# Desktop robot hand for grasp demonstrations

**Who needs it, and why**
- A start-up whose software turns camera images into grasp commands needs its first demonstrators on laboratory benches.
- Users want to see human-like grasps up close and to try their own wiring and code.

**Product**
- A motor-driven left hand of adult size, with five digits and a moving wrist, on a free-standing stand.

**What it must do**
- Move each digit on its own command. Wrist movement must not open or close the fingers.
- Let the fingers settle round uneven objects without touch sensors.
- Hold 0.25 kg in the whole hand for 10 minutes, in any wrist position, without tipping over.
- Go from open hand to fist within 1 s.
- Roll and bend the wrist by at least 40° each way.
- Stop all movement with one switch.

**Limits**
- Wrist axis to middle fingertip: 220 mm at most. Across the four knuckles: 105 mm at most.
- Height with straight fingers: 620 mm at most. Foot: 140 x 140 mm at most; the controller may lie beside it.
- Mass: 1.6 kg at most.
- Indoors, 15 to 30 °C. Life: 50,000 grasps.

**Connects to**
- The laboratory's 6.6 V, 20 A bench supply, with a female XT60 connector.
- A computer's USB-A port. Users rewire the controller without soldering.

**Volume, time and cost**
- 5 a year, the first one six weeks after release.
- Parts and outside work: 700 euros a unit at most.
- Users replace worn running parts with hand tools.

**Maker**
- A prototype workshop with sheet-metal, machining, moulding and printing equipment, and regular suppliers of castings, springs, electronics and surface treatment.

# The design

## What 0.25 kg asks of one finger

The object weighs 2.5 N. With a friction of 0.3 on fingers and palm, the squeeze is 2.5 / (2 x 0.3) = 4.2 N. I double it for movement, which gives about 2 N a finger. At 60 mm from the knuckle that is 0.12 N m, and a return spring adds 0.04. A line 8.3 mm from the pin, its lever at 60° of bend, needs 19 N there. If half the pull is lost on the way, the motor must give 38 N.

The strength case is a blocked finger, with its motor at stall. Links, pins and line anchors have still to be worked out for it.

## Where five motors fit

Micro servos in the palm are the short way. At 0.18 N m on a 12.4 mm line radius they pull 15 N, so they fail. Small screw actuators hold without current, but at 15 mm/s they take 2.5 s for the 37 mm that a full curl needs.

Standard hobby servos of 1.37 N m pull 110 N at stall. I take half, 55 N, as lasting. Each is 40 x 20 x 36.5 mm, so they go into the forearm. Side by side they need 5 x 20.5 = 102.5 mm, more than the forearm's widest 100. They stand in rows of two and three on one printed bed. A rear guide lifts the lower row's lines over the upper pulleys.

## Ten lines past two wrist axes

Each digit has a closing and an opening line, both on one pulley. Bare lines 12 mm behind the bend axis would change by 12 x 0.785 = 9.4 mm at 45°, a quarter of a curl. So each line runs in a lined steel sleeve, 2 mm across, from the forearm to the heel of the palm. The sleeves slant through a hollow roll gear and pass behind the wrist servo. The price is friction, which is why I count on half the pull.

Five stalled lines push their sleeves with 550 N. The heel plate passes this to a ridge on the palm, over about 170 mm²: 3 MPa.

## A full curl from half a turn

The ring finger takes the most line, 37.2 mm with every hinge at its limit. Half a turn at 12.4 mm gives 39.0 mm. A groove 1 mm smaller in radius gives 35.8, short of that.

Lines stretch. Each closing sleeve therefore stands in a hollow M4 brass screw with 7 mm of adjustment, and no spring softens the grip. Each opening sleeve stands on a light spring of 1.4 to 0.6 N, which takes up the lines' unequal travel.

## Sharing the curl among the hinges

A pulley fixes only the sum of a digit's angles. That lets a finger wrap an uneven object, but in free air friction alone would decide which hinge moves first. A torsion spring in each of the hand's 17 hinges sets the shares, from 108 N mm a radian at the palm's hinges to 7 at the little finger's end joint. Motors in every hinge would do it exactly, but take twelve more drives, which the cost aim rules out.

The knuckle's lines run 1.3 mm beside the middle, which leaves room for the spring.

## A palm that cups

A rigid palm saves two folding pieces, but the outer fingers then close past a small object. Ring and little finger sit on folds that share one M8 bolt, 47° above the line across the palm. The little knuckle lies 43.6 mm from it, so 20° brings it forward by 15 mm. Those two fingers are twisted by 8° to keep them off their neighbours. The thumb base swings 60° on a second M8 bolt, between stops in the palm.

## Printing 43 shapes

The year's whole parts budget is 5 x 700 = 3,500 euros, which one mould could use up. So 43 shapes are printed in PLA. It is stiff, it suits a 30 °C room, and a change costs one night.

Links, folds and palm lie on their palm side, so the layers run along tongues and forks and the pull doesn't part them. The 3 mm steel pins are glued in the fork, in holes of 3.05, and turn in the tongue, in 3.2. These holes are drilled after printing. Forearm shells are 2 mm thick and stand upright, with inner ribs that rise at about 50° without support.

## Metal in the wrist

The roll servo gives 0.98 N m on an 11-tooth pinion of module 1.25, so the tooth force is 0.98 / 0.0069 = 142 N. Over the 5 mm where the teeth overlap, with a form factor of 0.3, that makes 76 MPa. Printed PLA breaks at about 50. The pinion is brass and the 20-tooth gear aluminium. The servo's 180° become ±49°.

A thin ball bearing round the sleeves would add cost for a slow, lightly loaded axis. The gear's 33.2 mm journal runs greased in the printed cap instead. An axial play of 0.2 mm lets the hand rock by about 0.3°.

A double-shaft servo bends the wrist directly. At 45° the object lies 77 mm out and asks for 0.19 N m. The hand, at an estimated 0.3 kg and 60 mm, asks for 0.18. Half of stall is 0.73. The bracket is 2 mm aluminium sheet, laser-cut and bent. In PLA, equal stiffness takes 2 x (70/3)^(1/3) = 5.7 mm a cheek and makes the 57 mm bracket 7 mm wider.

## Power and stopping

The box under the arm holds the XT60 inlet, a 20 A rocker switch that cuts all seven servos, and the power board. Five stalled fingers draw 12.5 A through a 15 A fuse. A 0.1 ohm shunt for each servo tells the controller its current.

In a long hold the controller eases each finger to 0.15 A, about 1 W, and friction in sleeves and gears keeps the grip. Five watts over 0.07 m² of forearm, at 9 W/m²K, warm its skin by 8 K, to 38 °C in a 30 °C room. PLA softens near 55 °C, but the servos' seats run hotter than the skin. Whether it needs vents must be measured there. The controller sits on a solderless breadboard beside the box, where users can reach it.

Servo leads run down inside the forearm into the box. Only the wrist servo's lead loops outside, and it enters the cuff through a rounded hole.

## Assembly and repair

The arm is built on the box's lid: end cap, back shell, bed, finger servos, cuff, wrist, then hand. Fingers are pinned together on the bench. The lines are tied with straight fingers before the palm cover goes on. Then the forearm cover closes, the leads are plugged in and the lid is screwed down.

To change a line, the user takes off the forearm cover (two screws) and a fingertip (one screw), undoes the loop at the pulley and draws the line out.

## Check against the brief

Sizes are met: 195 mm from wrist axis to fingertip (limit 220), about 90 across the knuckles (105), 553 high (620), and a foot of 138 x 138 (140 x 140). Wrist travel is met, with ±49° and ±45° for the 40° asked. Supply is met: the inlet is a male XT60, and seven stalled servos draw 7 x 2.5 = 17.5 A of 20. USB and solderless wiring are met by the controller's USB-A lead and breadboard. The switch cuts all seven servos, but there are no brakes, so whether a loaded wrist then stays put is to be tested. Mass is estimated at 1.5 kg, to be weighed.

A fist takes at most 172° of pulley: 0.37 s unloaded and about 0.75 s at half torque, to be timed. Each digit has its own drive. How still the fingers stay while the wrist moves is to be tested. So are the wrapping of uneven objects, the 0.25 kg grip, the 10-minute hold at 30 °C and the 50,000 grasps, since they hang on friction, heat and wear. Changes of lines, servos and sleeves with hand tools are to be tried; the sleeves are glued into the heel plate and come out with it. Worn finger hinges miss the hand-tool target, since their pins are glued. Before release, the pins must get a fixing that hand tools can undo. It has still to be worked out: the fork's cheeks are as thin as 2.7 mm, which leaves little room for a head or a clip, and a press fit in PLA may creep loose or split the layers.

Standing still, it doesn't tip: the load's 0.25 x (77 - 69) = 2 kg mm stands against about 75 from the rest. The 700 euros are not costed; printing, hobby servos and the plain bearing serve them. The six weeks are to be proven; the lack of tooling serves them.

Two weak spots can't stay. The current limits live in software, users write their own, and five fingers left at stall would heat the forearm with 12.5 x 6.6 = 83 W. Before release, the power board must itself cut off a servo whose current stays high. This need is missed so far, as the board's resettable fuses hold 1.5 A and guard against shorts only. The circuit has still to be worked out: a switch for each servo, with a limit and a delay that let a grasp's 1.25 A pass for a second but not last.

Users' code can also swing a loaded wrist at full speed and stop it hard, which may tip the box. On its own 115 mm, the box would resist with 1.3 x 57.5 = 75 kg mm. A stainless steel plate glued under it, 138 mm square and 1 mm thick, makes that 1.4 x 69 = 97. A window in the plate keeps it to 0.1 kg, to help the whole stay within the brief's 1.6 kg. Before release, such moves must be tried on it.

The model doesn't have the other two changes yet: it still has the glued pins and a power board without its own cut-off.

Others stay open. A push of about 1.7 N on raised fingertips tips the hand over (1.4 kg x 9.81 x 69 / 553). The mass limit leaves little for ballast, so the buyer must be asked whether the foot may be clamped to the bench. Until the pins get their new fixing, a broken link means freeing a glued pin. The hand comes off only after its lines are undone, which is to be tried with the line changes.

design.py (build123d, millimetres) builds the pieces and their assembly, and ends with product, the parts list, where each made piece names the folder of its shop programs. Its other words: bodies: what moves as one, the first standing still; joins: how the copies of a body hold; joints: a tree, each at 0 in the pose drawn; stops: copies that meet at the end of a range; couples: gears, screws, belts and cables; springs: their two ends; cables: drawn only; order: each copy with the way it comes from, and how far; show: about six seconds of the product at work; beside: lies by the product; yearly: how many are made in a year; spec: the ratings, loads, sizes and flows of such a product; drives: what moves each axis; tools: tool points with their payload. Part 1 of 4:

FILE: design.py
"""Printed left hand on a stand: five tendon-driven digits, a wrist that rolls and bends, seven hobby servos."""

import functools
import math
from collections import namedtuple

from build123d import *


# ---- fits and screw holes in printed PLA
PLAY = 0.3  # between pieces that slide
SNUG = 0.2  # between pieces that are pushed together or glued
CLOSE = 0.1  # between pieces that locate each other
LEAD_IN = 0.4
CLEAR_D, PILOT_D, HEAD_ROOM_D = 3.3, 2.3, 6.2  # for M3 and ST2.9
SINK_D = 6.7  # ISO 10642 M3
SMALL_CLEAR_D, SMALL_PILOT_D, SMALL_HEAD_ROOM_D = 2.4, 1.7, 4.6  # for ST2.2
INSERT_D, INSERT_L, INSERT_HOLE_L = 4, 4, 6.5
Nut = namedtuple("Nut", "d flats hexagon height collar")  # ISO 10511 lock nuts
M4_NUT, M8_NUT = Nut(4, 7, 3.2, 5, 6.6), Nut(8, 13, 6.8, 9.2, 12.2)

# ---- base
BASE_W, BASE_H, BASE_R = 115, 48, 5
FOOT_W, FOOT_T, FOOT_R, FOOT_WINDOW = 138, 1, 8, 80  # steel plate under the box, against tipping
BASE_WALL, LID_T = 2.4, 4
BOX_H = BASE_H - LID_T
LID_PITCH, LID_BOSS_D = 103, 9
LID_CLEAR_D = 3.6  # ISO 273 coarse, M3
LID_SCREWS = [(sx * LID_PITCH / 2, sy * LID_PITCH / 2) for sx in (-1, 1) for sy in (-1, 1)] + [(LID_PITCH / 2, 0)]
FOOT_SCREWS = [(sx * 14, sy * 20) for sx in (-1, 1) for sy in (-1, 1)]
DUCT_AT, DUCT_SIZE = (16, 0), (16, 24)  # the leads' way through end cap and lid
INLET_AT, SWITCH_AT = (-22, 22), (18, 22)  # x and z on the rear wall
INLET_BODY, INLET_PITCH = (16, 8.5), 25  # XT60E-M panel plug
SWITCH_BODY, SWITCH_DEPTH, SWITCH_TAB_L, SWITCH_TABS = (27.8, 10.6), 18, 8, 10  # KCD3 rocker
OUTLET_Y, OUTLET_W, OUTLET_H = 30, 16, 6  # notch for two layers of jumpers

# ---- power board
BOARD_SIZE, BOARD_T, BOARD_R, BOARD_AT = (80, 66), 1.6, 3, (0, -17, 8)
BOARD_SCREWS = [(sx * 35, sy * 28) for sx in (-1, 1) for sy in (-1, 1)]
PITCH = 2.54
SERVO_HEADERS = [(13, 8 * k) for k in range(-3, 4)]
SIGNAL_HEADER, SIGNAL_WAYS = (35.5, 11), 8
SENSE_HEADER, SENSE_WAYS = (35.5, -11), len(SERVO_HEADERS)  # hands each servo's current to the controller
TERMINAL_AT, TERMINAL_PITCH = (-20, 8), 5.08
FUSE_AT, FUSE_PINS = (-17, -11), (9.92, 3.4)  # Keystone 3568 holder for a mini blade fuse
CAPACITORS, CAPACITOR_PITCH = [(-3.5, 2), (-3.5, 20)], 5
HEADER_H, PLUG_H = 3.2, 12.8  # Molex KK 254
CORE_D, LEAD_BEND = 1.3, 4
LOOP_X, LOOP_HIGH, LOOP_LOW = -44, 41.3, 30.5  # the leads' spare length, so that the arm can be lifted off the box
CORE_COLOURS = ("#2b1a14", "#a01822", "#e0b4b0")  # ground, rail, pulse

# ---- forearm: heights count from its foot; a row is height, half depth (x), half width (y)
ARM_ROWS = [(0, 38, 40.5), (25, 43.5, 45), (50, 47.5, 48.5), (72, 49, 50), (90, 49, 50), (104, 47, 49), (148, 37, 44),
            (202, 27, 36.5), (228, 24.5, 34), (256.5, 24, 32.5), (286, 23.5, 31)]
LAP_Z, CUFF_Z, CAP_Z, TOP_Z = 102, 202, 256.5, 284
WALL, LAP, LIP = 2, 8, 3
INNER = 2 * WALL + SNUG  # from the skin to the inside of lips and laps
COVER_SCREW_Z, COVER_SCREW_ANGLES = 56, (102, 258)
COVER_SEAT, COVER_PAD, COVER_TAB = 1.6, 3.6, 10.6  # depths under the skin at a cover screw
DOWEL_Y, DOWEL_Z, DOWEL_END, DOWEL_L, DOWEL_FLAT = 34.5, 10, -22, 14, -14
LUG_ANGLE, LUG_W = 152, 12  # the elbow lug, idle on the stand
LUG_PROFILE = [(38, 6), (42, 10), (55, 25), (55, 32), (47, 54), (46, 54)]
LUG_HOLE = (50.5, 29)
END_CAP_T, END_CAP_H, END_CAP_RIM = 4, 13.5, 9
SHELL_SCREW_Z, SHELL_SCREW_ANGLES = 8, (-12, 30)
BULGE_ROWS = [(206, 30, 7), (226, 35, 11.5), (CAP_Z, 36.5, 11.5), (CAP_Z + 3, 36.5, 11.5), (TOP_Z, 30.5, 11.5)]  # height, reach to -y, half width
BULGE_ROOT = (17.5, -17)
CAP_SCREW_Z, CAP_SCREW_ANGLES, CAP_SEAT = 251, (180, 30, -30), 0.4
CAP_TAB_W, CAP_TAB_L, CAP_TAB_DEPTH, CAP_INSERT, CAP_TOP_T = 10, 10.5, 6.4, 2.3, 3.5
LEAD_HOLE_Z, LEAD_HOLE_D, LEAD_HOLE_EDGE, LUG_SLOT_Y = 223, 5.5, 1.1, -32

# ---- standard servo: origin on the shaft at the bottom of the case, the case reaching to +x
SERVO_L, SERVO_W, SERVO_H, SHAFT_FROM_END = 40, 20, 36.5, 10
SERVO_MID = SERVO_L / 2 - SHAFT_FROM_END
LUG_L, LUG_Z, LUG_T, LUG_PITCH, LUG_HOLE_D = 54, 28, 3, (48, 10), 4.3
BOSS_D, BOSS_Z, SPLINE_Z = 11, 38, 42.5
SPLINE_TEETH, SPLINE_D, SPLINE_ROOT_D, SHAFT_D = 25, 5.9, 5.4, 5
LEAD_Z, GROMMET_L, GROMMET_W, GROMMET_TIP, GROMMET_H = 3.5, 2.5, 5, 3.9, 4  # the lead is fast in the case, and leaves it through a tapered rubber grommet
LEAD_SLOT_W = 4.1
SERVO_OVERSIZE = 0.9  # an MG996R's case is up to so much longer
HORN_D, HORN_T, HORN_HUB_D, HORN_HUB_L, HORN_CIRCLE, HORN_HOLE_D = 20, 2.5, 9, 3.5, 14, 2.4
HORN_TOP = SPLINE_Z + HORN_T

# ---- finger drives
PULLEY_D, GROOVE_R, GROOVE_Z, PULLEY_Z, PULLEY_TOP = 28, 12, 45.5, 38.5, 48.8
PULLEY_GAP, GAP_NOSE_R = 40, 3  # the lines leave the groove over the round ends of its floor
GAP_ANGLE = 215  # where the ring's gap stands, from the case's long side, with the fingers curled; at mid stroke it faces away from the guide
BOLLARD_D, BOLLARD_L, BOLLARD_FLANGE_D, BOLLARD_FLANGE_T = 4, 1.2, 6, 0.6  # shoulder washer under each anchor screw
SERVO_X, ROW_A, ROW_B, ROW_A_Y, ROW_B_Y = 24.5, 41.5, 96.5, 15.5, 20.5  # bottoms of the cases, middles of the rows
BED_X, BED_T, BED_WALL = SERVO_X + PLAY, 3, 7.25
BED_END_GAP = SERVO_L / 2 + 0.25
BED_FOOT, BED_TOP = ROW_A - BED_END_GAP - BED_WALL, ROW_B + BED_END_GAP + BED_WALL
BED_SCREWS = (45, 92)
POST_Z, POST_SIZE, POST_X = 65.25, (10, 7), -21
REAR_GUIDE_T, REAR_GUIDE_SIZE, HIGH_X = 8.5, (52, 8), -26
GUIDE_T, GUIDE_SEAT, TENSIONER_SEAT, GUIDE_BACK = 8, 2, 2.5, (24, 17)
GUIDE_SCREWS = [(x, side * y) for x, y in ((19, 12), (3, 10.25)) for side in (-1, 1)]
KEY_X, KEY_Y, KEY_H = 21.5, (4, 7.5), 4  # two keys on the bed locate the front guide
TENSIONER_OUTLINE = [(-8, 35), (-19, 35), (-31, 15), (-31, -15), (-19, -35), (-8, -35)]
TENSIONER_SCREWS, TENSIONER_PEGS = ([(x, side * y) for side in (-1, 1)] for x, y in ((-17.5, 15.5), (-11.5, 18)))
TENSIONER_Z, TENSIONER_H, PEG_D, PEG_L = BED_TOP + GUIDE_T, 27.5, 4, 6
PEG_SLOT = 1  # one peg stands in a hole, the other in a slot that is so much longer
# An opening line's spring only keeps that line taut: it stands between TUBE_TAIL and SPRING_LONGEST, and gives 1.4 to 0.6 N there. It is set to 9.5 on the flat hand;
# the tightest fist lengthens it by 10 to 12, and the closing line's stretch at stall by 2 more, which leaves 4.5 or more for lines that bed in.
SPRING_D, SPRING_WIRE, SPRING_COILS, SPRING_FITTED, SPRING_LONGEST, SPRING_FREE, SPRING_SEAT = 5, 0.3, 18, 16, 28, 45, 5
SPRING_Z = TENSIONER_Z - SPRING_SEAT
TUBE_D, TUBE_FLANGE_T, TUBE_TAIL, TUBE_TAIL_D, TUBE_NOSE, TUBE_BORE, TUBE_SOCKET_D, TUBE_SOCKET_L, TUBE_EDGE = 3.5, 1.5, 8, 4, 8, 1.5, 2.1, 5, 0.3
TUBE_Z = SPRING_Z + SPRING_FITTED
# A closing line's sleeve stands in a hollow M4 screw in a lock nut. Screwing it out takes up what either line has stretched, 0.7 a turn and ADJUSTER_RANGE in all
ADJUSTER_D, ADJUSTER_PITCH, ADJUSTER_TIP, ADJUSTER_RUN_OUT, ADJUSTER_RANGE, ADJUSTER_OUT = 4, 0.7, 0.5, 1.5, 7, 1
ADJUSTER_AF, ADJUSTER_HEAD, ADJUSTER_SOCKET_L = 5, 4, 4
ADJUSTER_NUT_ROOF, ADJUSTER_SLOT_ANGLES = 2, (217, 180, 0, 180, 143)  # each nut slides in from the side, a flat toward its neighbour
ADJUSTER_L = ADJUSTER_NUT_ROOF + M4_NUT.height + ADJUSTER_RANGE + 0.5
ADJUSTER_Z = TENSIONER_Z + TENSIONER_H + ADJUSTER_OUT
TENDON_D, LINER_D, SLEEVE_D, SLEEVE_BEND, CHANNEL_D, CHANNEL_BEND = 0.8, 1.4, 2, 20, 2, 4.5
LINE_R = GROOVE_R + TENDON_D / 2
MOUTH_R, MOUTH_ANGLE = 1.8, 55  # the rounding of a channel's mouth, where a loaded line turns
# The sleeves' corners (x, z), for closing and opening lines: a bow that holds the spare length which the wrist and the springs draw,
# then one slant through the hollow gear, from beside the roll servo to behind the wrist servo
BOW_Z, BOW_CORNERS, BOW_SPREAD = (173, 171), ((5, 202), (21, 200)), 2
SLANT_X, SLANT_Z, SLANT_ANGLE, BOW_END_Z = (-16.1, -14), (263, 262.1), 45, 229
# a drive: y of the servo, height of its row, which way its case points; then the guide holes (x, y) of closing and opening line
Drive = namedtuple("Drive", "y row way holes rear")
DRIVES = {
    "little": Drive(-ROW_B_Y, ROW_B, 1, ((-19, -24), (-14.5, -30)), None),
    "ring": Drive(-ROW_A_Y, ROW_A, 1, ((HIGH_X, -4.5), (HIGH_X, -12)), (-5, -22)),
    "middle": Drive(0, ROW_B, -1, ((-17, 7), (-17, -7)), None),
    "index": Drive(ROW_A_Y, ROW_A, 1, ((HIGH_X + 1, 12), (HIGH_X, 4.5)), (22, 5)),
    "thumb": Drive(ROW_B_Y, ROW_B, 1, ((-14.5, 30), (-19, 24)), None),
}
CLOSING_HOLES, OPENING_HOLES = zip(*(drive.holes for drive in DRIVES.values()))

# ---- wrist roll; the gears are cut in metal, as printed teeth of this size would strip when the servo stalls
MODULE, PINION_TEETH, GEAR_TEETH, SHIFT, BACKLASH, PRESSURE_ANGLE = 1.25, 11, 20, 0.3, 0.15, 20
ROLL_Y = -MODULE * (PINION_TEETH + GEAR_TEETH) / 2
ROLL_SERVO_Z = CAP_Z - LUG_Z
GEAR_Z, GEAR_FACE, GEAR_BORE, JOURNAL_D, COLLAR_D = 272.5, 6.5, 17, 33.2, 36.4
JOURNAL_PLAY, END_FLOAT = 0.3, 0.2  # on the diameter; between the collar and the cap's roof
FLARE_D, FLARE_L, BORE_EDGE = 21.6, 6, 0.8  # the bore opens upward, for the sleeves
GEAR_ROOT_R, PINION_ROOT_R, TAP_DRILL_D = 0.8, 0.4, 2.5
PINION_Z, PINION_H = ROLL_SERVO_Z + SPLINE_Z - HORN_HUB_L, 10  # its top stays 1.5 under the gear's collar
UNDERCUT_D, UNDERCUT_L = 6.6, 0.8  # the broach runs out into it
COLLAR_ROOM = 5  # under the collar, where the cap's tabs are cut back
TURNTABLE_D, TURNTABLE_T, TURNTABLE_WINDOW = 44, 2, (-5, 14, 9)  # the window: from x, to x, half width
ROLL_RANGE = 49
JAW_Y, JAW_H = -21, 10

# ---- wrist bracket and wrist servo
BRACKET_Z, BRACKET_L, BRACKET_W, BRACKET_T, BRACKET_BEND, AXIS_H = TOP_Z + TURNTABLE_T, 57, 20, 2, 2, 24.5
BRACKET_CENTRE_D, BRACKET_HOLE_D, BRACKET_SCREW_D = 7, 2.4, 3.2
NOTCH_X, NOTCH_W, NOTCH_R = -3, 18, 4  # for the sleeves, open to the back
BRACKET_SCREW_R, BRACKET_SCREW_ANGLES = 13.8, (72, 108, 252, 288)  # each over a gap of the gear's teeth
HORN_SCREW_ANGLES, SPARE_HOLE_ANGLES = (0, 90, 180, 270), (225, 315)
WRIST_Z = BASE_H + BRACKET_Z + AXIS_H
CHEEK_Y = BRACKET_L / 2 - BRACKET_T
WRIST_SERVO_Y = (-18.5, 22)
DRIVEN_HORN_T, IDLER_HORN_T, IDLER_HUB_L, WRIST_HORN_D, STUB_D = 4, 2, 4.2, 19, 6
BEND_RANGE = 45

# ---- palm: origin on the bend axis, the palm facing -x, the thumb at +y
PALM_FRONT, PALM_BACK, HEEL_Z, PALM_EDGE, PALM_CORNER = -12.5, 8.5, 13.5, 1.2, 1.8
PALM_MID = (PALM_FRONT + PALM_BACK) / 2
PALM_SIDE = 41
FOLD_SEAT, FOLD_SLANT = (-38, 25.5), 47  # under the bolt's head; places on the folds are s along the bolt and t across it
BOLT_D, BOLT_HOLE_D, BOLT_HEAD_ROOM_D, FOLD_BOLT_L, THUMB_BOLT_L = 8, 8.3, 13.6, 75, 45  # the bolts are hinge pins, and are left snug in their lock nuts
FOLD_SPANS = {"little": (9.4, 39.4), "ring": (39.8, 62)}
FOLD_WINDOWS = {"little": (18, 33), "ring": (45.5, 57)}
FOLD_CROSSING = {"little": 29, "ring": 48}
FOLD_SPRING_S = {"little": 20.5, "ring": 51}  # where a spring begins, beside the lines
FOLD_STOP_REACH = 10  # from the bolt
FOLD_GAP, FOLD_FACE, PALM_FACE, WINDOW_T, KNUCKLE_R, FOLD_NUT_S = 0.4, 1.5, -3.5, 6, 8.2, 64.5
FOLD_LEVERS = (-6.5, 6)  # x of the closing and the opening line at the bolt
FOLD_COVER_SCREWS = {"little": (21, 18), "ring": (45, 13)}
FOLD_COVER_PEGS = {"little": (34.5, 19), "ring": (57, 13)}
THUMB_Y, THUMB_SPAN, THUMB_WINDOW, THUMB_HUB_R, THUMB_SEAT_Z = 32, (33, 61), (40, 52.5), 9, 28.5
THUMB_NUT_Z = THUMB_SPAN[1] + 2
THUMB_LEVERS, BUSH_D, BUSH_L = (-6, 6), 10, 6  # a bush keeps the lines off the bolt's thread
THUMB_CROSSING = THUMB_WINDOW[1] - CLOSE - BUSH_L / 2
THUMB_HEEL = 4  # from the bolt to the corner of the heel that stops the open thumb
THUMB_KNUCKLE, THUMB_RISE, THUMB_TWIST = (33, 65), 42, 10
THUMB_POCKET_Y = THUMB_Y - THUMB_HUB_R - FOLD_GAP
DOME_ROWS = [(-6, 19.8), (28, 20.2), (62, 18), (100, 13)]  # height, crown of the back covers
DOME_EDGE, DOME_SIDES, DOME_TAIL, COVER_WALL = 10.2, (-54, 45), -3, 1.8
PALM_COVER_SCREWS = [(-29.5, 24), (17.5, 83.5), (34, 78)]
COVER_SCREW_X = 10.5
HEEL_SEAT_X, HEEL_PLATE_X, HEEL_BLOCK_X, HEEL_BLOCK_TOP = 11.6, 15.4, 17.4, SERVO_L - SHAFT_FROM_END + SNUG
HOOK_Y, HOOK_T, HOOK_TIP = (10, 16.5), 3, 6
HEEL_SCREWS, HEEL_EAR, HEEL_PILOT_L = [(-23.5, 17.5), (17, 35)], 5, 11.5
HEEL_ROWS, HEEL_PITCH, HEEL_SOCKET_L, HEEL_BORE = (12.2, 15), 4, 10, 1.5
RIDGE_SIDE, RIDGE_CORNERS = -17, [(20, 48), (24, 70), (21, 77), (12.5, 77), (12.5, 90), (2, 90), (2, 80)]  # under the back cover
# a lined channel in the palm: height of its first corner, further corners, how far before the bolt or pin the last one lies, radius of its bends
Way = namedtuple("Way", "rise between before bend")
PALM_WAYS = {
    "little": (Way(38, [], 13.5, 7), Way(36, [], 10, 6)),
    "ring": (Way(34.5, [], 13, 8), Way(33.5, [], 12.5, 8)),
    "middle": (Way(33, [(-10, 10, 66), (-9.5, 7, 78)], 14, 8), Way(32, [(11.5, 10.5, 66), (9.8, 7.5, 85.5)], 12, 8)),
    "index": (Way(33, [], 14, 8), Way(34.5, [], 11, 8)),
    "thumb": (Way(35.5, [], 17.5, 8), Way(40, [], 14.5, 8)),
}

# ---- digits: link lengths, widths at the pins, half thickness, x of the closing and the opening channel, the opening line's radius about a pin,
# how far the hub is drawn out toward the tongue's nose, width of the links' tongues and of the knuckle's, cap length
Digit = namedtuple("Digit", "lengths widths half levers hub lobe tongue knuckle cap")
DIGITS = {
    "little": Digit((31, 20, 24), (16, 14, 14), 6.5, (-3, 3.2), 3, 1.5, 8, 9, 11),
    "ring": Digit((37, 22, 26), (18, 18, 16), 7.5, (-3.4, 3.4), 3.2, 2.5, 9, 10, 12),
    "middle": Digit((38, 23, 28), (20, 18, 16), 7.5, (-3.4, 3.4), 3.2, 2.5, 9, 10, 13),
    "index": Digit((36, 22, 27), (18, 18, 16), 7.5, (-3.4, 3.4), 3.2, 2.5, 9, 10, 12),
    "thumb": Digit((32, 30), (22, 20), 9, (-4.4, 4.2), 4, 3, 10, 10, 15),
}
# y, z, splay and twist; the twist keeps the two outer fingers off their neighbours when the folds close
KNUCKLES = {"little": (-44, 83, 10, 8), "ring": (-21, 96, 4, 8), "middle": (4, 106, 0, 0), "index": (28, 101, -3, 0)}
PIN_D, PIN_SEAT, PIN_FREE = 3, 3.05, 3.2  # glued in the fork, free in the tongue
SHOULDER_GAP, CROWN, FORK_LEAD_IN = 0.6, 0.6, 1
OVERTRAVEL, FORK_STOP_X = 1.5, 2  # the shoulders meet so many degrees past a joint's limit; where a fork's back corner begins
LINE_Y, GROOVE_W = -1.3, 2  # the lines run beside a digit's middle, which leaves room for the springs
SPIGOT_L, KNOT_X, KNOT_HOLE_D = 5, 2.4, 1  # under the tip caps
TIP_SCREW_Z, TIP_SCREW_L, TIP_SCREW_SINK, TIP_WALL = 2.6, 6.5, 2.7, 1.8  # on the side toward the thumb
CAP_ROWS = [(0, 1), (0.3, 0.96), (0.6, 0.83), (0.82, 0.62), (0.95, 0.38), (1, 0.16)]  # share of length, share of girth

# ---- the pose and the joints' limits, in degrees from the flat hand: fold or thumb base first, then from the knuckle out
POSE = {"little": (13, 71, 66, 42), "ring": (10, 87, 64, 54), "middle": (0, 93, 61, 56), "index": (0, 91, 66, 60), "thumb": (9, 76, 58)}
FOLD_LIMIT, THUMB_LIMIT, KNUCKLE_LIMIT, JOINT_LIMIT = 20, 60, 100, 90

# ---- a torsion spring in every hinge opens it, and sets its share of the curl: the springs weaken toward the fingertip, as the line's pull does
# Wire, mean diameter, degrees that it is wound up in the pose, lengths of the fixed and the moving leg, hand (1 is right). Free, its legs stand in line;
# so the wind-up less the hinge's angle in POSE is the preload on the flat hand, 5 to 22 degrees. They rise by 108, 29, 20, 28, 20, 11 and 7 N mm a radian.
Torsion = namedtuple("Torsion", "wire coil wound legs hand")
TORSION_TURNS, TORSION_GAP, LEG_ROOM, LEG_PLAY = 4, 0.05, 1.8, 0.05
HINGE_SPRINGS = {
    "Palm spring": Torsion(1.1, 10.2, 19, (12, 10), -1),
    "Knuckle spring": Torsion(0.8, 10.8, 98, (6, 12.5), -1),
    "Little knuckle spring": Torsion(0.7, 9, 77, (6, 10.5), -1),
    "Thumb spring": Torsion(0.8, 11, 67, (6, 12.5), 1),
    "Middle spring": Torsion(0.7, 9, 74, (6, 11), 1),
    "End spring": Torsion(0.6, 8.5, 76, (6, 11), 1),
    "Little end spring": Torsion(0.5, 7, 55, (6, 10), 1),
}
DIGIT_SPRINGS = {
    "little": ("Little knuckle spring", "End spring", "Little end spring"),
    **{name: ("Knuckle spring", "Middle spring", "End spring") for name in ("ring", "middle", "index")},
    "thumb": ("Knuckle spring", "Thumb spring"),
}

# ---- controller beside the base
PLATE_AT, PLATE_TURN, PLATE_SIZE, PLATE_T, PLATE_RECESS = (141, 24), 117, (92, 62), 4, 1
BREADBOARD = (83, 55, 8.5)
BREADBOARD_TOP = PLATE_T - PLATE_RECESS + BREADBOARD[2]
NANO_AT, NANO_WAYS, NANO_ROWS = (4.5 * PITCH, 0.5 * PITCH), 15, 6 * PITCH
JUMPER_H = 14
PULSE_PLUGS = [(column * PITCH, 5.5 * PITCH) for column in (7, 3)]  # on GND and D2 to D4, and on D5 to D8
PULSE_RISES = (62, 122, 108, 70, 78, 98, 86, 119)  # how high each of the eight jumpers arches
ANALOG_PLUG = (3.5 * PITCH, -4.5 * PITCH)  # on A0 to A6
SENSE_RISES = (92, 74, 112, 66, 102, 82, 58)
WIRE_PLUGS = [(c * PITCH, r * PITCH) for c, r in ((-13.5, 5.5), (-9.5, 5.5), (-7.5, 5.5), (-5.5, 5.5), (-3.5, 5.5), (-13.5, -5.5), (-8.5, -5.5), (-5.5, -5.5), (10.5, -5.5), (-3.5, -5.5))]
JUMPERS = [("black", 2, 8, 86), ("red", 3, 7, 70), ("blue", 1, 6, 60), ("yellow", 4, 9, 22)]  # colour, its two plugs, rise
LOOSE_PLUGS = [(114, -95, 183), (232, -44, 235)]  # x, y and heading of the two that lie on the table
SPARE_LEADS = [[((178, -14, 36), (1, -0.2, -0.1)), ((203, -62, 6), (-0.3, -1, -0.3)), ((158, -92, 1.5), (-1, -0.2, 0))],
               [((188, -4, 36), (1, -0.3, 0)), ((212, -8, 14), (1, 0, -0.5)), ((240, -16, 4), (0.7, -1, -0.2))]]
USB_LEAD = [((158, -10, 44), (0, 0, 1)), ((149, -2, 102), (0.2, 1, 0)), ((182, 32, 30), (0.1, 0.4, -1)), ((165, 76, 2.5), (-1, 0.6, 0)), ((104, 90, 2.5), (-1, 0, 0)), ((78, 66, 2.5), (0, -1, 0))]
USB_PLUG_AT, USB_PLUG_SIZE = (100, 16), (20, 15, 7.5)

UP = (Align.CENTER, Align.CENTER, Align.MIN)
DOWN = (Align.CENTER, Align.CENTER, Align.MAX)


def sin(angle):
    return math.sin(math.radians(angle))


def cos(angle):
    return math.cos(math.radians(angle))


def tan(angle):
    return math.tan(math.radians(angle))


def polar(r, angle):
    return r * cos(angle), r * sin(angle)


def at(place, x=0.0, y=0.0, z=0.0):
    """A point of a frame, in the frame's parent."""
    return (place * Pos(x, y, z)).position


def facing(point, normal):
    """The frame at a point whose z is the normal."""
    return Plane(origin=point, z_dir=normal).location


def slab(x=(-200, 200), y=(-200, 200), z=(-200, 600)):
    """The box between these limits."""
    return Solid.make_box(x[1] - x[0], y[1] - y[0], z[1] - z[0], Plane(origin=(x[0], y[0], z[0])))


def prism(plane, corners, start, end):
    """A polygon on a plane, drawn out from start to end along the plane's normal."""
    face = Face(Wire.make_polygon([plane.from_local_coords((u, v, start)) for u, v in corners]))
    return Solid.extrude(face, plane.z_dir * (end - start))


def turned(profile):
    """A profile of radii and heights, turned about z."""
    return Solid.revolve(Face(Wire.make_polygon([(r, 0, z) for r, z in profile])), 360, Axis.Z)


def bore(place, diameter, depth, above=0.0, lead_in=0.0):
    """A hole from a frame's origin down its -z, with a lead-in at the mouth."""
    r = diameter / 2
    mouth = [(r + lead_in, above), (r + lead_in, 0), (r, -lead_in)] if lead_in else [(r, above)]
    corners = list(dict.fromkeys([(0, above), *mouth, (r, -depth), (0, -depth)]))
    return place * turned(corners)


def drilled(place, diameter, depth):
    """A blind hole that ends in the drill's point."""
    r = diameter / 2
    return place * turned([(0, 0), (r, 0), (r, -depth), (0, -depth - r / tan(59))])


def sunk_bore(place, depth, above=0.0, diameter=CLEAR_D):
    """The hole for an M3 countersunk screw."""
    return bore(place, diameter, depth, above, (SINK_D + 0.3 - diameter) / 2)


def channel(corners, bend=CHANNEL_BEND):
    """A tendon's channel through these corners."""
    with BuildPart() as pipe:
        with BuildLine() as path:
            FilletPolyline(*corners, radius=bend)
        with BuildSketch(Plane(origin=corners[0], z_dir=corners[1] - corners[0])):
            Circle(CHANNEL_D / 2)
        sweep(path=path.wire())
    return pipe.part


def bell_mouth(place, above, diameter=CHANNEL_D, radius=MOUTH_R):
    """Rounds the edge of a hole that runs from a frame's origin down its -z."""
    arc = [(diameter / 2 + radius * (1 - cos(a)) - 0.03, radius * (sin(a) - sin(MOUTH_ANGLE))) for a in (0, MOUTH_ANGLE / 2, MOUTH_ANGLE)]
    with BuildPart() as mouth:
        with BuildSketch(Plane.XZ):
            with BuildLine():
                ThreePointArc(*arc)
                Polyline(arc[2], (arc[2][0], above), (0, above), (0, arc[0][1]), arc[0])
            make_face()
        revolve(axis=Axis.Z)
    return place * mouth.part


def nut_slot(place, nut):
    """For a lock nut that stands on a frame's origin and goes in along the frame's x."""
    flat = nut.flats / 2 + CLOSE
    corner = flat / cos(30)
    return prism(Plane(place), [(-corner, 0), (-corner / 2, -flat), (18, -flat), (18, flat), (-corner / 2, flat)], 0, nut.height + SNUG)


# ================================================================ base

REAR_WALL = Plane(origin=(0, BASE_W / 2, 0), x_dir=(-1, 0, 0), z_dir=(0, 1, 0)).location
INLET = REAR_WALL * Pos(-INLET_AT[0], INLET_AT[1])
SWITCH = REAR_WALL * Pos(-SWITCH_AT[0], SWITCH_AT[1])
BOARD = Pos(BOARD_AT)


def make_foot_plate():
    """Glued under the box; the window saves weight."""
    with BuildPart() as plate:
        with BuildSketch():
            RectangleRounded(FOOT_W, FOOT_W, FOOT_R)
            RectangleRounded(FOOT_WINDOW, FOOT_WINDOW, FOOT_R, mode=Mode.SUBTRACT)
        extrude(amount=FOOT_T)
    return plate.part


def make_base_box():
    inside = BASE_W - 2 * BASE_WALL
    with BuildPart() as box:
        with BuildSketch(Plane.XY.offset(FOOT_T)):
            RectangleRounded(BASE_W, BASE_W, BASE_R)
        extrude(amount=BOX_H - FOOT_T)
        chamfer(box.edges().group_by(Axis.Z)[0], 0.5)
        with BuildSketch(Plane.XY.offset(FOOT_T + BASE_WALL)) as room:
            Rectangle(inside, inside)
            with Locations(*LID_SCREWS):
                RectangleRounded(LID_BOSS_D + 3, LID_BOSS_D + 3, LID_BOSS_D / 2, mode=Mode.SUBTRACT)
        extrude(amount=BOX_H, mode=Mode.SUBTRACT)
        with Locations(*[at(BOARD, x, y) for x, y in BOARD_SCREWS]):
            Cylinder(LID_BOSS_D / 2, BOARD_AT[2] - FOOT_T - 1, align=DOWN)
        with Locations((INLET_AT[0], BASE_W / 2 - 4, FOOT_T + 1)):  # pad behind the inlet
            Box(INLET_PITCH + 9, 6, INLET_AT[1] + INLET_BODY[1] / 2 + 2 - FOOT_T, align=UP)
        with BuildSketch(Plane(INLET)):
            Rectangle(INLET_BODY[0] + 2 * SNUG, INLET_BODY[1] + 2 * SNUG)
        with BuildSketch(Plane(SWITCH)):
            Rectangle(SWITCH_BODY[0] + 2 * SNUG, SWITCH_BODY[1] + 2 * SNUG)
        extrude(amount=-10, mode=Mode.SUBTRACT)
        with Locations((BASE_W / 2, OUTLET_Y, BOX_H)):
            Box(4 * BASE_WALL, OUTLET_W, 2 * OUTLET_H, mode=Mode.SUBTRACT)
        add([bore(Pos(x, y, BOX_H), INSERT_D, INSERT_HOLE_L) for x, y in LID_SCREWS], mode=Mode.SUBTRACT)
        add([bore(BOARD * Pos(x, y), INSERT_D, INSERT_L + 1.6) for x, y in BOARD_SCREWS], mode=Mode.SUBTRACT)
        add([bore(INLET * Pos(side * INLET_PITCH / 2, 0), PILOT_D, 8) for side in (-1, 1)], mode=Mode.SUBTRACT)
    return box.part


def make_base_lid():
    """Origin on its upper face."""
    inside = BASE_W - 2 * BASE_WALL - 2 * SNUG
    with BuildPart() as lid:
        with BuildSketch():
            RectangleRounded(BASE_W, BASE_W, BASE_R)
        extrude(amount=-LID_T)
        chamfer(lid.edges().group_by(Axis.Z)[-1], 0.8)
        with BuildSketch(Plane.XY.offset(-LID_T)):  # lips that locate it in the box
            Rectangle(inside, inside)
            Rectangle(inside - 2 * WALL, inside - 2 * WALL, mode=Mode.SUBTRACT)
            with Locations(*LID_SCREWS):
                Rectangle(LID_BOSS_D + 7, LID_BOSS_D + 7, mode=Mode.SUBTRACT)
            with Locations((BASE_W / 2, OUTLET_Y)):
                Rectangle(20, OUTLET_W + 6, mode=Mode.SUBTRACT)
        extrude(amount=-2)
        with Locations(*[(x, y, -1) for x, y in FOOT_SCREWS]):
            Cylinder(LID_BOSS_D / 2, INSERT_HOLE_L + 1, align=DOWN)
        with BuildSketch():
            with Locations(DUCT_AT):
                RectangleRounded(*DUCT_SIZE, 4)
        extrude(amount=-LID_T, mode=Mode.SUBTRACT)
        add([sunk_bore(Pos(x, y), LID_T, diameter=LID_CLEAR_D) for x, y in LID_SCREWS], mode=Mode.SUBTRACT)
        add([bore(Pos(x, y), INSERT_D, INSERT_HOLE_L) for x, y in FOOT_SCREWS], mode=Mode.SUBTRACT)
    return lid.part


def pin_row(ways, pitch=PITCH):
    return [(k - (ways - 1) / 2) * pitch for k in range(ways)]


def make_power_board():
    with BuildPart() as board:
        with BuildSketch():
            RectangleRounded(*BOARD_SIZE, BOARD_R)
            with Locations(*BOARD_SCREWS):
                Circle(1.6, mode=Mode.SUBTRACT)
            with Locations(*[(x + u, y) for x, y in SERVO_HEADERS for u in pin_row(3)]):
                Circle(0.6, mode=Mode.SUBTRACT)
            with Locations(*[(x, y + v) for (x, y), ways in ((SIGNAL_HEADER, SIGNAL_WAYS), (SENSE_HEADER, SENSE_WAYS)) for v in pin_row(ways)]):
                Circle(0.6, mode=Mode.SUBTRACT)
            with Locations(*[(TERMINAL_AT[0] + u, TERMINAL_AT[1]) for u in pin_row(2, TERMINAL_PITCH)]):
                Circle(0.65, mode=Mode.SUBTRACT)
            with Locations(FUSE_AT), GridLocations(*FUSE_PINS, 2, 2):
                Circle(0.89, mode=Mode.SUBTRACT)
            with Locations(*CAPACITORS), GridLocations(CAPACITOR_PITCH, 0, 2, 1):
                Circle(0.5, mode=Mode.SUBTRACT)
        extrude(amount=BOARD_T)
    return board.part


def make_header(ways):
    """Keyed header, Molex KK 254; origin on the board's upper face."""
    with BuildPart() as header:
        Box(ways * PITCH, 5.8, HEADER_H, align=UP)
        with Locations((0, 2.45, 0)):
            Box((ways - 1) * PITCH, 0.9, 11.5, align=UP)
        with Locations(*[(u, 0, -3.2) for u in pin_row(ways)]):
            Box(0.64, 0.64, 14, align=UP)
    return header.part


def make_plug(ways):
    with BuildPart() as plug:
        with Locations((0, -0.4, 0)):
            Box(ways * PITCH + 0.5, 4.8, PLUG_H, align=UP)
        with Locations(*[(side * ((ways - 1) * PITCH / 2 + 0.6), 2.3, 0) for side in (-1, 1)]):  # the keys
            Box(0.9, 1, 8, align=UP)
        with Locations(*[(u, 0, 0) for u in pin_row(ways)]):
            Box(0.62, 0.64, 8, align=UP, mode=Mode.SUBTRACT)  # the contacts pinch the pins
    return plug.part


def make_terminal():
    with BuildPart() as terminal:
        Box(2 * TERMINAL_PITCH, 11, 18, align=UP)
        for u in pin_row(2, TERMINAL_PITCH):
            with Locations((u, 0, 0)):
                Box(0.9, 0.9, 5, align=DOWN)
            add([bore(Pos(u, 0, 18), 3.8, 3), bore(facing((u, 5.5, 5), (0, 1, 0)), 3.6, 6)], mode=Mode.SUBTRACT)
    return terminal.part


def make_inlet():
    with BuildPart() as inlet:
        with BuildSketch():
            RectangleRounded(INLET_PITCH + 9, 15.5, 4)
            with Locations(*[(u, 0) for u in pin_row(2, INLET_PITCH)]):
                Circle(1.6, mode=Mode.SUBTRACT)
        extrude(amount=2.5)
        Box(*INLET_BODY, 9, align=DOWN)
        with Locations((0, 0, 2.5)):
            Box(INLET_BODY[0] - 2, INLET_BODY[1] - 2, 8, align=DOWN, mode=Mode.SUBTRACT)
        with Locations(*[(u, 0, 1.5) for u in pin_row(2, 7.2)]):
            Cylinder(1.75, 15, align=DOWN)
    return inlet.part


def make_switch():
    with BuildPart() as switch:
        Box(31, 14, 2, align=UP)
        Box(*SWITCH_BODY, SWITCH_DEPTH, align=DOWN)
        add(prism(Plane.XZ, [(-12, 2), (12, 2), (12, 6), (-12, 3)], -4.5, 4.5))
        for side in (-1, 1):  # its spring barbs
            edge = side * SWITCH_BODY[0] / 2
            add(prism(Plane.XZ, [(edge - side, -BASE_WALL - 0.05), (edge + side * 0.8, -BASE_WALL - 0.05), (edge, -10), (edge - side, -10)], -3, 3))
        with Locations(*[(u, 0, -SWITCH_DEPTH) for u in pin_row(2, SWITCH_TABS)]):
            Box(0.8, 6.3, SWITCH_TAB_L, align=DOWN)
    return switch.part


# ================================================================ forearm

def girth(height):
    """Half depth and half width of the forearm, on curves through its rows that never overshoot them."""
    k = max(i for i, row in enumerate(ARM_ROWS[:-1]) if i == 0 or row[0] <= height)
    step = ARM_ROWS[k + 1][0] - ARM_ROWS[k][0]
    t, sizes = (height - ARM_ROWS[k][0]) / step, []
    for column in (1, 2):
        rates = [(b[column] - a[column]) / (b[0] - a[0]) for a, b in zip(ARM_ROWS, ARM_ROWS[1:])]
        slopes = [rates[0], *(2 * p * q / (p + q) if p * q > 0 else 0 for p, q in zip(rates, rates[1:])), rates[-1]]
        a, b = ARM_ROWS[k][column], ARM_ROWS[k + 1][column]
        sizes.append(a + (b - a) * t * t * (3 - 2 * t) + step * t * (1 - t) * ((1 - t) * slopes[k] - t * slopes[k + 1]))
    return sizes


def arm_section(height, inset):
    """An oval; it starts clear of the seam."""
    depth, width = girth(height)
    return Wire([Edge.make_spline([Vector((depth - inset) * cos(a), (width - inset) * sin(a), height) for a in range(60, 420, 30)], periodic=True, parameters=list(range(13)))])


@functools.cache
def arm(low, high, inset=0.0):
    """The forearm's body between two heights, so far under its skin."""
    count = max(round((high - low) / 13), 2)
    return Solid.make_loft([arm_section(low + (high - low) * k / count, inset) for k in range(count + 1)])


def on_arm(height, angle):
    """The frame on the skin at an angle round the forearm: z level and outward, y up."""
    depth, width = girth(height)
    normal = Vector(cos(angle) / depth, sin(angle) / width, 0)
    return Plane(origin=(depth * cos(angle), width * sin(angle), height), x_dir=(-normal.Y, normal.X, 0), z_dir=normal).location


COVER_SCREWS = [on_arm(COVER_SCREW_Z, angle) for angle in COVER_SCREW_ANGLES]
SHELL_SCREWS = [on_arm(SHELL_SCREW_Z, angle) * Pos(0, 0, -0.8) for angle in SHELL_SCREW_ANGLES]
CAP_SCREWS = [on_arm(CAP_SCREW_Z, angle) * Pos(0, 0, -CAP_SEAT) for angle in CAP_SCREW_ANGLES]
DOWELS = [facing((DOWEL_END, side * DOWEL_Y, DOWEL_Z), (-1, 0, 0)) for side in (-1, 1)]
BED_SCREW_PLACES = [facing((BED_X, 0, z), (-1, 0, 0)) for z in BED_SCREWS]


def lap_band(limits):
    """The band on top of a lower shell that the upper one is glued over."""
    with BuildPart() as band:
        add(arm(LAP_Z - 7, LAP_Z, 1))
        add(arm(LAP_Z - 1, LAP_Z + LAP, WALL + SNUG))
        room = [arm_section(z, inset) for z, inset in ((LAP_Z - 7, 1.5), (LAP_Z - 3, INNER), (LAP_Z + LAP, INNER))]
        add(Solid.make_loft(room, ruled=True), mode=Mode.SUBTRACT)
        add(slab(x=limits), mode=Mode.INTERSECT)
    return band.part


def back_half(low, high, lip_low, lip_high):
    """A length of the back shell, with the lips that the cover sits on."""
    lip_zone = prism(Plane.XZ, [(LIP, lip_low), (LIP, lip_high), (-LIP, lip_high), (-LIP, lip_low + 2 * LIP)], -60, 60)
    with BuildPart() as shell:
        add(arm(low, high) & slab(x=(0, 60)))
        add(arm(low, high, WALL) - slab(x=(-60, LIP), z=(lip_low, lip_high)), mode=Mode.SUBTRACT)
        add(arm(low, high, WALL + SNUG) & lip_zone)
        add(arm(low, high, INNER), mode=Mode.SUBTRACT)
        add(arm(low, high, WALL - 0.1) & prism(Plane.XZ, [(LIP + 1, lip_low - 1), (LIP + 1, lip_low + 1), (-1, lip_low + 5), (-1, lip_low - 1)], -60, 60), mode=Mode.SUBTRACT)
    return shell.part


def make_lower_shell():
    rib_x = BED_X + BED_T
    with BuildPart() as shell:
        add(back_half(0, LAP_Z, END_CAP_H + 1, LAP_Z))
        add(lap_band((LIP + 1, 60)))
        for y, width, start in ((0, 9, 38), (-26, 2.4, 62), (26, 2.4, 62)):  # ribs under the bed
            rib = prism(Plane.XZ, [(rib_x, start), (rib_x, LAP_Z - 2), (60, LAP_Z - 2), (60, start - 40)], -y - width / 2, -y + width / 2)
            add(rib & arm(END_CAP_H + 1, LAP_Z, 0.8))
        for place, side in zip(COVER_SCREWS, (-1, 1)):  # tabs for the cover's screws
            outline = [(-side * 6, 6), (side * 18, 6), (side * 18, -32), (-side * 6, -5)]
            tab = prism(Plane(place), outline, -COVER_TAB, -COVER_PAD)
            add(tab & arm(20, 70, WALL + 2 * SNUG))
            add(tab & arm(20, 70, 0.8) & slab(x=(0.5, 60)))
            add(bore(place * Pos(0, 0, -COVER_PAD), INSERT_D, COVER_TAB, above=1), mode=Mode.SUBTRACT)
        add([bore(place * Pos(0, 0, -BED_T), INSERT_D, INSERT_HOLE_L) for place in BED_SCREW_PLACES], mode=Mode.SUBTRACT)
        add([bore(place, CLEAR_D, 4) for place in SHELL_SCREWS] + [bore(place, HEAD_ROOM_D, 0, above=3) for place in SHELL_SCREWS], mode=Mode.SUBTRACT)
    return shell.part


def make_upper_shell():
    with BuildPart() as shell:
        add(back_half(LAP_Z, CUFF_Z, LAP_Z + LAP + 2, CUFF_Z - LAP - 3))
    return shell.part


def make_lower_cover():
    lug_plane = Plane(origin=(0, 0, 0), x_dir=(cos(LUG_ANGLE), sin(LUG_ANGLE), 0), z_dir=(sin(LUG_ANGLE), -cos(LUG_ANGLE), 0))
    with BuildPart() as cover:
        add(arm(0, LAP_Z))
        with BuildPart() as lug:
            add(prism(lug_plane, [*LUG_PROFILE, (30, LUG_PROFILE[-1][1]), (30, LUG_PROFILE[0][1])], -LUG_W / 2, LUG_W / 2))
            with Locations(lug_plane.offset(LUG_W / 2) * Pos(*LUG_HOLE)):
                Hole(2, LUG_W)
        add(arm(0, LAP_Z, WALL), mode=Mode.SUBTRACT)
        add(slab(x=(-80, -PLAY)), mode=Mode.INTERSECT)
        add(lap_band((-60, -LIP - 1)))
        for place in COVER_SCREWS:
            add(bore(place * Pos(0, 0, -1.4), 10, COVER_PAD - 1.4))
            add([bore(place, CLEAR_D, COVER_PAD + 1), bore(place, HEAD_ROOM_D, COVER_SEAT, above=2)], mode=Mode.SUBTRACT)
        add([bore(place, PIN_D + 2 * PLAY, DOWEL_L, above=6) for place in DOWELS], mode=Mode.SUBTRACT)
    return cover.part


def make_upper_cover():
    with BuildPart() as cover:
        add(arm(LAP_Z, CUFF_Z - PLAY))
        add(arm(LAP_Z, CUFF_Z - PLAY, WALL), mode=Mode.SUBTRACT)
        add(slab(x=(-80, -PLAY)), mode=Mode.INTERSECT)
    return cover.part


def make_end_cap():
    """Closes the foot of the forearm."""
    with BuildPart() as cap:
        add(arm(0, END_CAP_H, WALL + SNUG))
        add(arm(END_CAP_T, END_CAP_H, WALL + END_CAP_RIM), mode=Mode.SUBTRACT)
        for side in (-1, 1):  # a flat for each dowel
            add(slab(x=(-60, DOWEL_FLAT), y=sorted((side * (DOWEL_Y - 2.5), side * 60)), z=(DOWEL_Z - 2.5, 20)), mode=Mode.SUBTRACT)
        with BuildSketch():
            with Locations(DUCT_AT):
                RectangleRounded(*DUCT_SIZE, 4)
        extrude(amount=END_CAP_T, mode=Mode.SUBTRACT)
        add([sunk_bore(Pos(x, y, END_CAP_T), END_CAP_T) for x, y in FOOT_SCREWS], mode=Mode.SUBTRACT)
        add([bore(place, PILOT_D, 12) for place in SHELL_SCREWS], mode=Mode.SUBTRACT)
        add([bore(place, PIN_SEAT, DOWEL_L, above=6) for place in DOWELS], mode=Mode.SUBTRACT)
    return cap.part


def bulge(rows, inset=0.0):
    """The flat-faced swelling of cuff and cap over the roll servo."""
    with BuildPart() as swelling:
        for height, reach, half in rows:
            root = BULGE_ROOT[0] - inset - (BULGE_ROWS[-1][2] - half)
            with BuildSketch(Plane.XY.offset(height)) as outline:
                Polygon((-half + inset / 2, inset - reach), (half - inset / 2, inset - reach), (root, BULGE_ROOT[1]), (-root, BULGE_ROOT[1]), align=None)
                fillet(outline.vertices().group_by(Axis.Y)[0], 3 - inset)
        loft(ruled=True)
    return swelling.part


def make_cuff():
    """Holds the roll servo: two screws at the far lug, and jaws astride the near end, with a slot between them for its lead."""
    end = ROLL_Y - SHAFT_FROM_END
    near, far = end - PLAY, end + SERVO_L + SERVO_OVERSIZE + PLAY
    skin = girth(LEAD_HOLE_Z)[1]
    with BuildPart() as cuff:
        add(arm(CUFF_Z, CAP_Z))
        add(bulge(BULGE_ROWS[:3]))
        add(arm(CUFF_Z - LAP, CUFF_Z + 1, WALL + SNUG))
        shelves = slab(x=(-11, 11), y=(far, 50), z=(CAP_Z - 9, CAP_Z + 1)) + slab(y=(-50, JAW_Y), z=(CAP_Z - JAW_H, CAP_Z + 1))
        shelves -= slab(x=(-SERVO_W / 2 - SNUG, SERVO_W / 2 + SNUG), y=(near, JAW_Y + 1))
        add((arm(CUFF_Z + 6, CAP_Z, WALL) + bulge(BULGE_ROWS[:3], WALL)) - shelves, mode=Mode.SUBTRACT)
        room = [arm_section(z, inset) for z, inset in ((CUFF_Z - LAP, INNER), (CUFF_Z + 2, INNER), (CUFF_Z + 6.5, WALL - 0.2))]
        add(Solid.make_loft(room, ruled=True), mode=Mode.SUBTRACT)
        add([bore(place * Pos(0, 0, -LUG_T), PILOT_D, 8, lead_in=0.2) for place in ROLL_LUG_SCREWS], mode=Mode.SUBTRACT)
        add([bore(place, CLEAR_D, 3) for place in CAP_SCREWS] + [bore(place, HEAD_ROOM_D, 0, above=3) for place in CAP_SCREWS], mode=Mode.SUBTRACT)
        add(ROLL_SERVO * lead_slot(GROMMET_L + CORE_D + PLAY, -1), mode=Mode.SUBTRACT)
        add(bore(facing((0, -40, LEAD_HOLE_Z), (0, -1, 0)), LEAD_HOLE_D, 12), mode=Mode.SUBTRACT)
        for y, way in ((SNUG - skin, -1), (WALL - skin, 1)):  # the wrist's lead slides over no edge
            add(bell_mouth(facing((0, y, LEAD_HOLE_Z), (0, way, 0)), 2, LEAD_HOLE_D, LEAD_HOLE_EDGE), mode=Mode.SUBTRACT)
    return cuff.part


def make_wrist_cap():
    """The roll axis's plain bearing: its roof lies between turntable and collar. A saddle fits over the servo's shaft end, so this one print sets the gears' centre distance."""
    roof, room_r = TOP_Z - CAP_TOP_T, COLLAR_D / 2 + 2 * PLAY
    saddle = slab(y=(-50, JAW_Y), z=(CAP_Z + LUG_T + 0.5, TOP_Z)) - slab((-SERVO_W / 2 - CLOSE, SERVO_W / 2 + CLOSE), (ROLL_Y - SHAFT_FROM_END - CLOSE, 0))
    inner_rows = [*BULGE_ROWS[2:4], (roof, BULGE_ROWS[4][1] + 1.2, BULGE_ROWS[4][2])]
    with BuildPart() as cap:
        add(arm(CAP_Z, TOP_Z))
        fillet(cap.faces().sort_by(Axis.Z)[-1].edges(), 1.2)
        add(bulge(BULGE_ROWS[2:]))
        add((arm(CAP_Z, roof, WALL) + bulge(inner_rows, WALL)) - saddle, mode=Mode.SUBTRACT)
        for place in CAP_SCREWS:  # tabs that reach into the cuff
            tab = place * slab(x=(-CAP_TAB_W / 2, CAP_TAB_W / 2), y=(-20, 50), z=(CAP_SEAT - CAP_TAB_DEPTH, 3))
            add(tab & arm(CAP_Z, roof + 1, 1))
            add(tab & arm(CAP_Z - CAP_TAB_L, CAP_Z + 1, WALL + SNUG))
            add(bore(place, INSERT_D, CAP_TAB_DEPTH + 1), mode=Mode.SUBTRACT)
        low = GEAR_Z + GEAR_FACE - COLLAR_ROOM
        add(turned([(0, roof), (room_r, roof), (room_r, low), (room_r - 3, low - 4), (0, low - 4)]), mode=Mode.SUBTRACT)
        add(bore(facing((0, 0, roof), (0, 0, -1)), JOURNAL_D + JOURNAL_PLAY, CAP_TOP_T, lead_in=SNUG), mode=Mode.SUBTRACT)
        add(slab(y=(-50, LUG_SLOT_Y), z=(CAP_Z - 1, CAP_Z + LUG_T + PLAY)), mode=Mode.SUBTRACT)  # the lug's slot
    return cap.part


# ================================================================ servos, pulleys and guides

def servo_place(drive):
    return Plane(origin=(SERVO_X, drive.y, drive.row - drive.way * SERVO_MID), x_dir=(0, 0, drive.way), z_dir=(-1, 0, 0)).location


def pulley_place(drive):
    """The frame that turns with the horn; its x runs through the ring's gap."""
    return servo_place(drive) * Rot(0, 0, GAP_ANGLE if drive.way > 0 else GAP_ANGLE - 180)


LUG_HOLES = [(SERVO_MID + u, v) for u in pin_row(2, LUG_PITCH[0]) for v in pin_row(2, LUG_PITCH[1])]
ROLL_SERVO = Pos(0, ROLL_Y, ROLL_SERVO_Z) * Rot(0, 0, 90)

ROLL_LUG_SCREWS = [ROLL_SERVO * Pos(u, v, LUG_Z + LUG_T) for u, v in LUG_HOLES[2:]]
LUG_SCREWS = [servo_place(drive) * Pos(u, v, LUG_Z + LUG_T) for drive in DRIVES.values() for u, v in LUG_HOLES]
POST_SCREW = facing((POST_X - REAR_GUIDE_T, 0, POST_Z), (-1, 0, 0))
ANCHORS = [(0, -HORN_CIRCLE / 2), (0, HORN_CIRCLE / 2)]


SPLINE_CORNERS = [polar((SPLINE_ROOT_D if k % 2 else SPLINE_D) / 2, 180 * k / SPLINE_TEETH) for k in range(2 * SPLINE_TEETH)]


def spline_outline():
    """The 25-tooth spline of a standard servo."""
    with BuildSketch() as spline:
        Polygon(*SPLINE_CORNERS, align=None)
    return spline.sketch


def lead_slot(depth, floor):
    """Lets a servo's grommet and lead pass the seat of its lugs; narrow beyond the grommet, so that the lug screws keep their walls."""
    half = [(0, GROMMET_W / 2 + PLAY), (GROMMET_L + PLAY, LEAD_SLOT_W / 2), (depth, LEAD_SLOT_W / 2)]
    corners = half + [(u, -v) for u, v in reversed(half)]
    return prism(Plane.XY, [(-SHAFT_FROM_END - u, v) for u, v in corners], floor, LUG_Z + 1)


def make_servo_case():
    with BuildPart() as case:
        with BuildSketch():
            with Locations((SERVO_MID, 0)):
                RectangleRounded(SERVO_L, SERVO_W, 1.5)
        extrude(amount=SERVO_H)
        chamfer(case.edges().group_by(Axis.Z)[-1], 0.8)
        with BuildSketch(Plane.XY.offset(LUG_Z)):
            with Locations((SERVO_MID, 0)):
                RectangleRounded(LUG_L, SERVO_W - 0.4, 1.5)
            with Locations(*LUG_HOLES):
                Circle(LUG_HOLE_D / 2, mode=Mode.SUBTRACT)
        extrude(amount=LUG_T)
        Cylinder(BOSS_D / 2, BOSS_Z, align=UP)
        with BuildSketch(Plane.XY.offset(LEAD_Z)):
            with Locations((-SHAFT_FROM_END - GROMMET_L / 2, 0)):
                Trapezoid(GROMMET_W, GROMMET_L, math.degrees(math.atan2(2 * GROMMET_L, GROMMET_W - GROMMET_TIP)), rotation=90)
        extrude(amount=GROMMET_H / 2, both=True)
        add(bore(Pos(0, 0, BOSS_Z), SHAFT_D + 0.1, 8), mode=Mode.SUBTRACT)
    return case.part


def make_servo_output():
    with BuildPart() as output:
        with Locations((0, 0, BOSS_Z - 7.9)):
            Cylinder(SHAFT_D / 2, 8.5, align=UP)
        extrude(Pos(0, 0, SPLINE_Z) * spline_outline(), amount=BOSS_Z + 0.1 - SPLINE_Z)
        add(bore(Pos(0, 0, SPLINE_Z), 3, 7), mode=Mode.SUBTRACT)
    return output.part


def make_horn():
    with BuildPart() as horn:
        with BuildSketch(Plane.XY.offset(SPLINE_Z)):
            Circle(HORN_D / 2)
            Circle(1.6, mode=Mode.SUBTRACT)
            with PolarLocations(HORN_CIRCLE / 2, 4):
                Circle(HORN_HOLE_D / 2, mode=Mode.SUBTRACT)
        extrude(amount=HORN_T)
        with Locations((0, 0, SPLINE_Z)):
            Cylinder(HORN_HUB_D / 2, HORN_HUB_L, align=DOWN)
        extrude(Pos(0, 0, SPLINE_Z) * spline_outline(), amount=-HORN_HUB_L, mode=Mode.SUBTRACT)
    return horn.part


def make_pulley_ring():
    """Takes the horn; both lines leave its groove through the gap, and cross there on the way to their anchors."""
    rim, flank, seat = PULLEY_D / 2, PULLEY_D / 2 - GROOVE_R, HORN_D / 2 + SNUG
    with BuildPart() as ring:
        with BuildSketch(Plane.XZ):
            Polygon((HORN_HUB_D / 2 + SNUG, PULLEY_Z), (rim - LEAD_IN, PULLEY_Z), (rim, PULLEY_Z + LEAD_IN), (rim, GROOVE_Z - 0.5 - flank), (GROOVE_R, GROOVE_Z - 0.5),
                    (GROOVE_R, GROOVE_Z + 0.5), (rim, GROOVE_Z + 0.5 + flank), (rim, PULLEY_TOP), (seat + LEAD_IN, PULLEY_TOP), (seat, PULLEY_TOP - LEAD_IN),
                    (seat, SPLINE_Z), (HORN_HUB_D / 2 + SNUG, SPLINE_Z), align=None)
        revolve(axis=Axis.Z)
        with BuildSketch(Plane.XY.offset(HORN_TOP - 0.6)):
            Polygon((0, 0), (20, -20 * tan(PULLEY_GAP / 2)), (20, 20 * tan(PULLEY_GAP / 2)), align=None)
            with Locations(*[polar(GROOVE_R - GAP_NOSE_R, side * (PULLEY_GAP / 2 + 3)) for side in (-1, 1)]):
                Circle(GAP_NOSE_R, mode=Mode.SUBTRACT)
        extrude(amount=PULLEY_TOP - SPLINE_Z, dir=(0, 0, 1), mode=Mode.SUBTRACT)
        add([bore(Pos(x, y, SPLINE_Z), SMALL_PILOT_D, 5) for x, y in ANCHORS], mode=Mode.SUBTRACT)
    return ring.part


def make_anchor_bush():
    """Shoulder washer, screwed down tight; a line's loop lies round its barrel, under the flange. Origin on the horn."""
    with BuildPart() as bush:
        Cylinder(BOLLARD_D / 2, BOLLARD_L, align=UP)
        with Locations((0, 0, BOLLARD_L)):
            Cylinder(BOLLARD_FLANGE_D / 2, BOLLARD_FLANGE_T, align=UP)
        Hole(HORN_HOLE_D / 2)
    return bush.part


def make_servo_bed():
    """Carries the five finger servos by their lugs."""
    top_x, back = SERVO_X - LUG_Z, BED_X + BED_T
    narrow, wide = ROW_A_Y + 9.5, ROW_B_Y + 9
    with BuildPart() as bed:
        add(slab((top_x, back), (-narrow, narrow), (BED_FOOT, ROW_B)))
        add(slab((top_x, back), (-wide, wide), (ROW_A + BED_END_GAP, BED_TOP)))
        for row in (ROW_A, ROW_B):
            add(slab((top_x - 1, BED_X), z=(row - BED_END_GAP, row + BED_END_GAP)), mode=Mode.SUBTRACT)
        for y in (-ROW_B_Y, ROW_B_Y):  # windows that lighten the floor
            add(slab((BED_X - 1, back + 1), (y - 4, y + 2) if y > 0 else (y - 2, y + 4), (ROW_B - 12, ROW_B + 12)), mode=Mode.SUBTRACT)
        with BuildSketch(Plane.YZ.offset(top_x)):
            with Locations((0, POST_Z)):
                Rectangle(*POST_SIZE)
        extrude(amount=POST_X - top_x)
        add([slab((KEY_X, back), sorted(side * y for y in KEY_Y), (BED_TOP - 1, BED_TOP + KEY_H)) for side in (-1, 1)])
        for drive in DRIVES.values():  # each lead and its grommet go down a slot between the lug screws, then through the floor
            depth = BED_WALL + 1 if drive.row == ROW_A or drive.way < 0 else 6
            add(servo_place(drive) * lead_slot(depth, 0), mode=Mode.SUBTRACT)
            add(servo_place(drive) * slab((-SHAFT_FROM_END - 9, -SHAFT_FROM_END), (-LEAD_SLOT_W / 2, LEAD_SLOT_W / 2), (-6, 8)), mode=Mode.SUBTRACT)
        add(slab((13, back + 1), (-4.5, 4.5), (BED_FOOT - 1, 32)), mode=Mode.SUBTRACT)
        add([bore(place * Pos(0, 0, -LUG_T), PILOT_D, 8, lead_in=0.2) for place in LUG_SCREWS], mode=Mode.SUBTRACT)
        add(bore(facing((POST_X, 0, POST_Z), (-1, 0, 0)), PILOT_D, 10, lead_in=0.2), mode=Mode.SUBTRACT)
        add([bore(Pos(x, y, BED_TOP), PILOT_D, BED_WALL + 1) for x, y in GUIDE_SCREWS], mode=Mode.SUBTRACT)
        add([sunk_bore(place, BED_T) for place in BED_SCREW_PLACES], mode=Mode.SUBTRACT)
    return bed.part


def make_rear_guide():
    """Lifts the lower row's lines over the upper row's pulleys."""
    with BuildPart() as guide:
        with BuildSketch(Plane.YZ.offset(POST_X)):
            with Locations((0, POST_Z)):
                RectangleRounded(*REAR_GUIDE_SIZE, 1.5)
        extrude(amount=-REAR_GUIDE_T)
        with BuildSketch(Plane.YZ.offset(POST_X)):  # cheeks astride the post
            with Locations(*[(side * (POST_SIZE[0] / 2 + SNUG + 1.5), POST_Z) for side in (-1, 1)]):
                Rectangle(3, REAR_GUIDE_SIZE[1])
        extrude(amount=3)
        add(bore(POST_SCREW, CLEAR_D, REAR_GUIDE_T), mode=Mode.SUBTRACT)
        for y in DRIVES["ring"].rear + DRIVES["index"].rear:
            mouths = [facing((HIGH_X, y, POST_Z + way * REAR_GUIDE_SIZE[1] / 2), (0, 0, way)) for way in (-1, 1)]
            add([bore(mouths[0], CHANNEL_D, REAR_GUIDE_SIZE[1]), *[bell_mouth(mouth, 1) for mouth in mouths]], mode=Mode.SUBTRACT)
    return guide.part
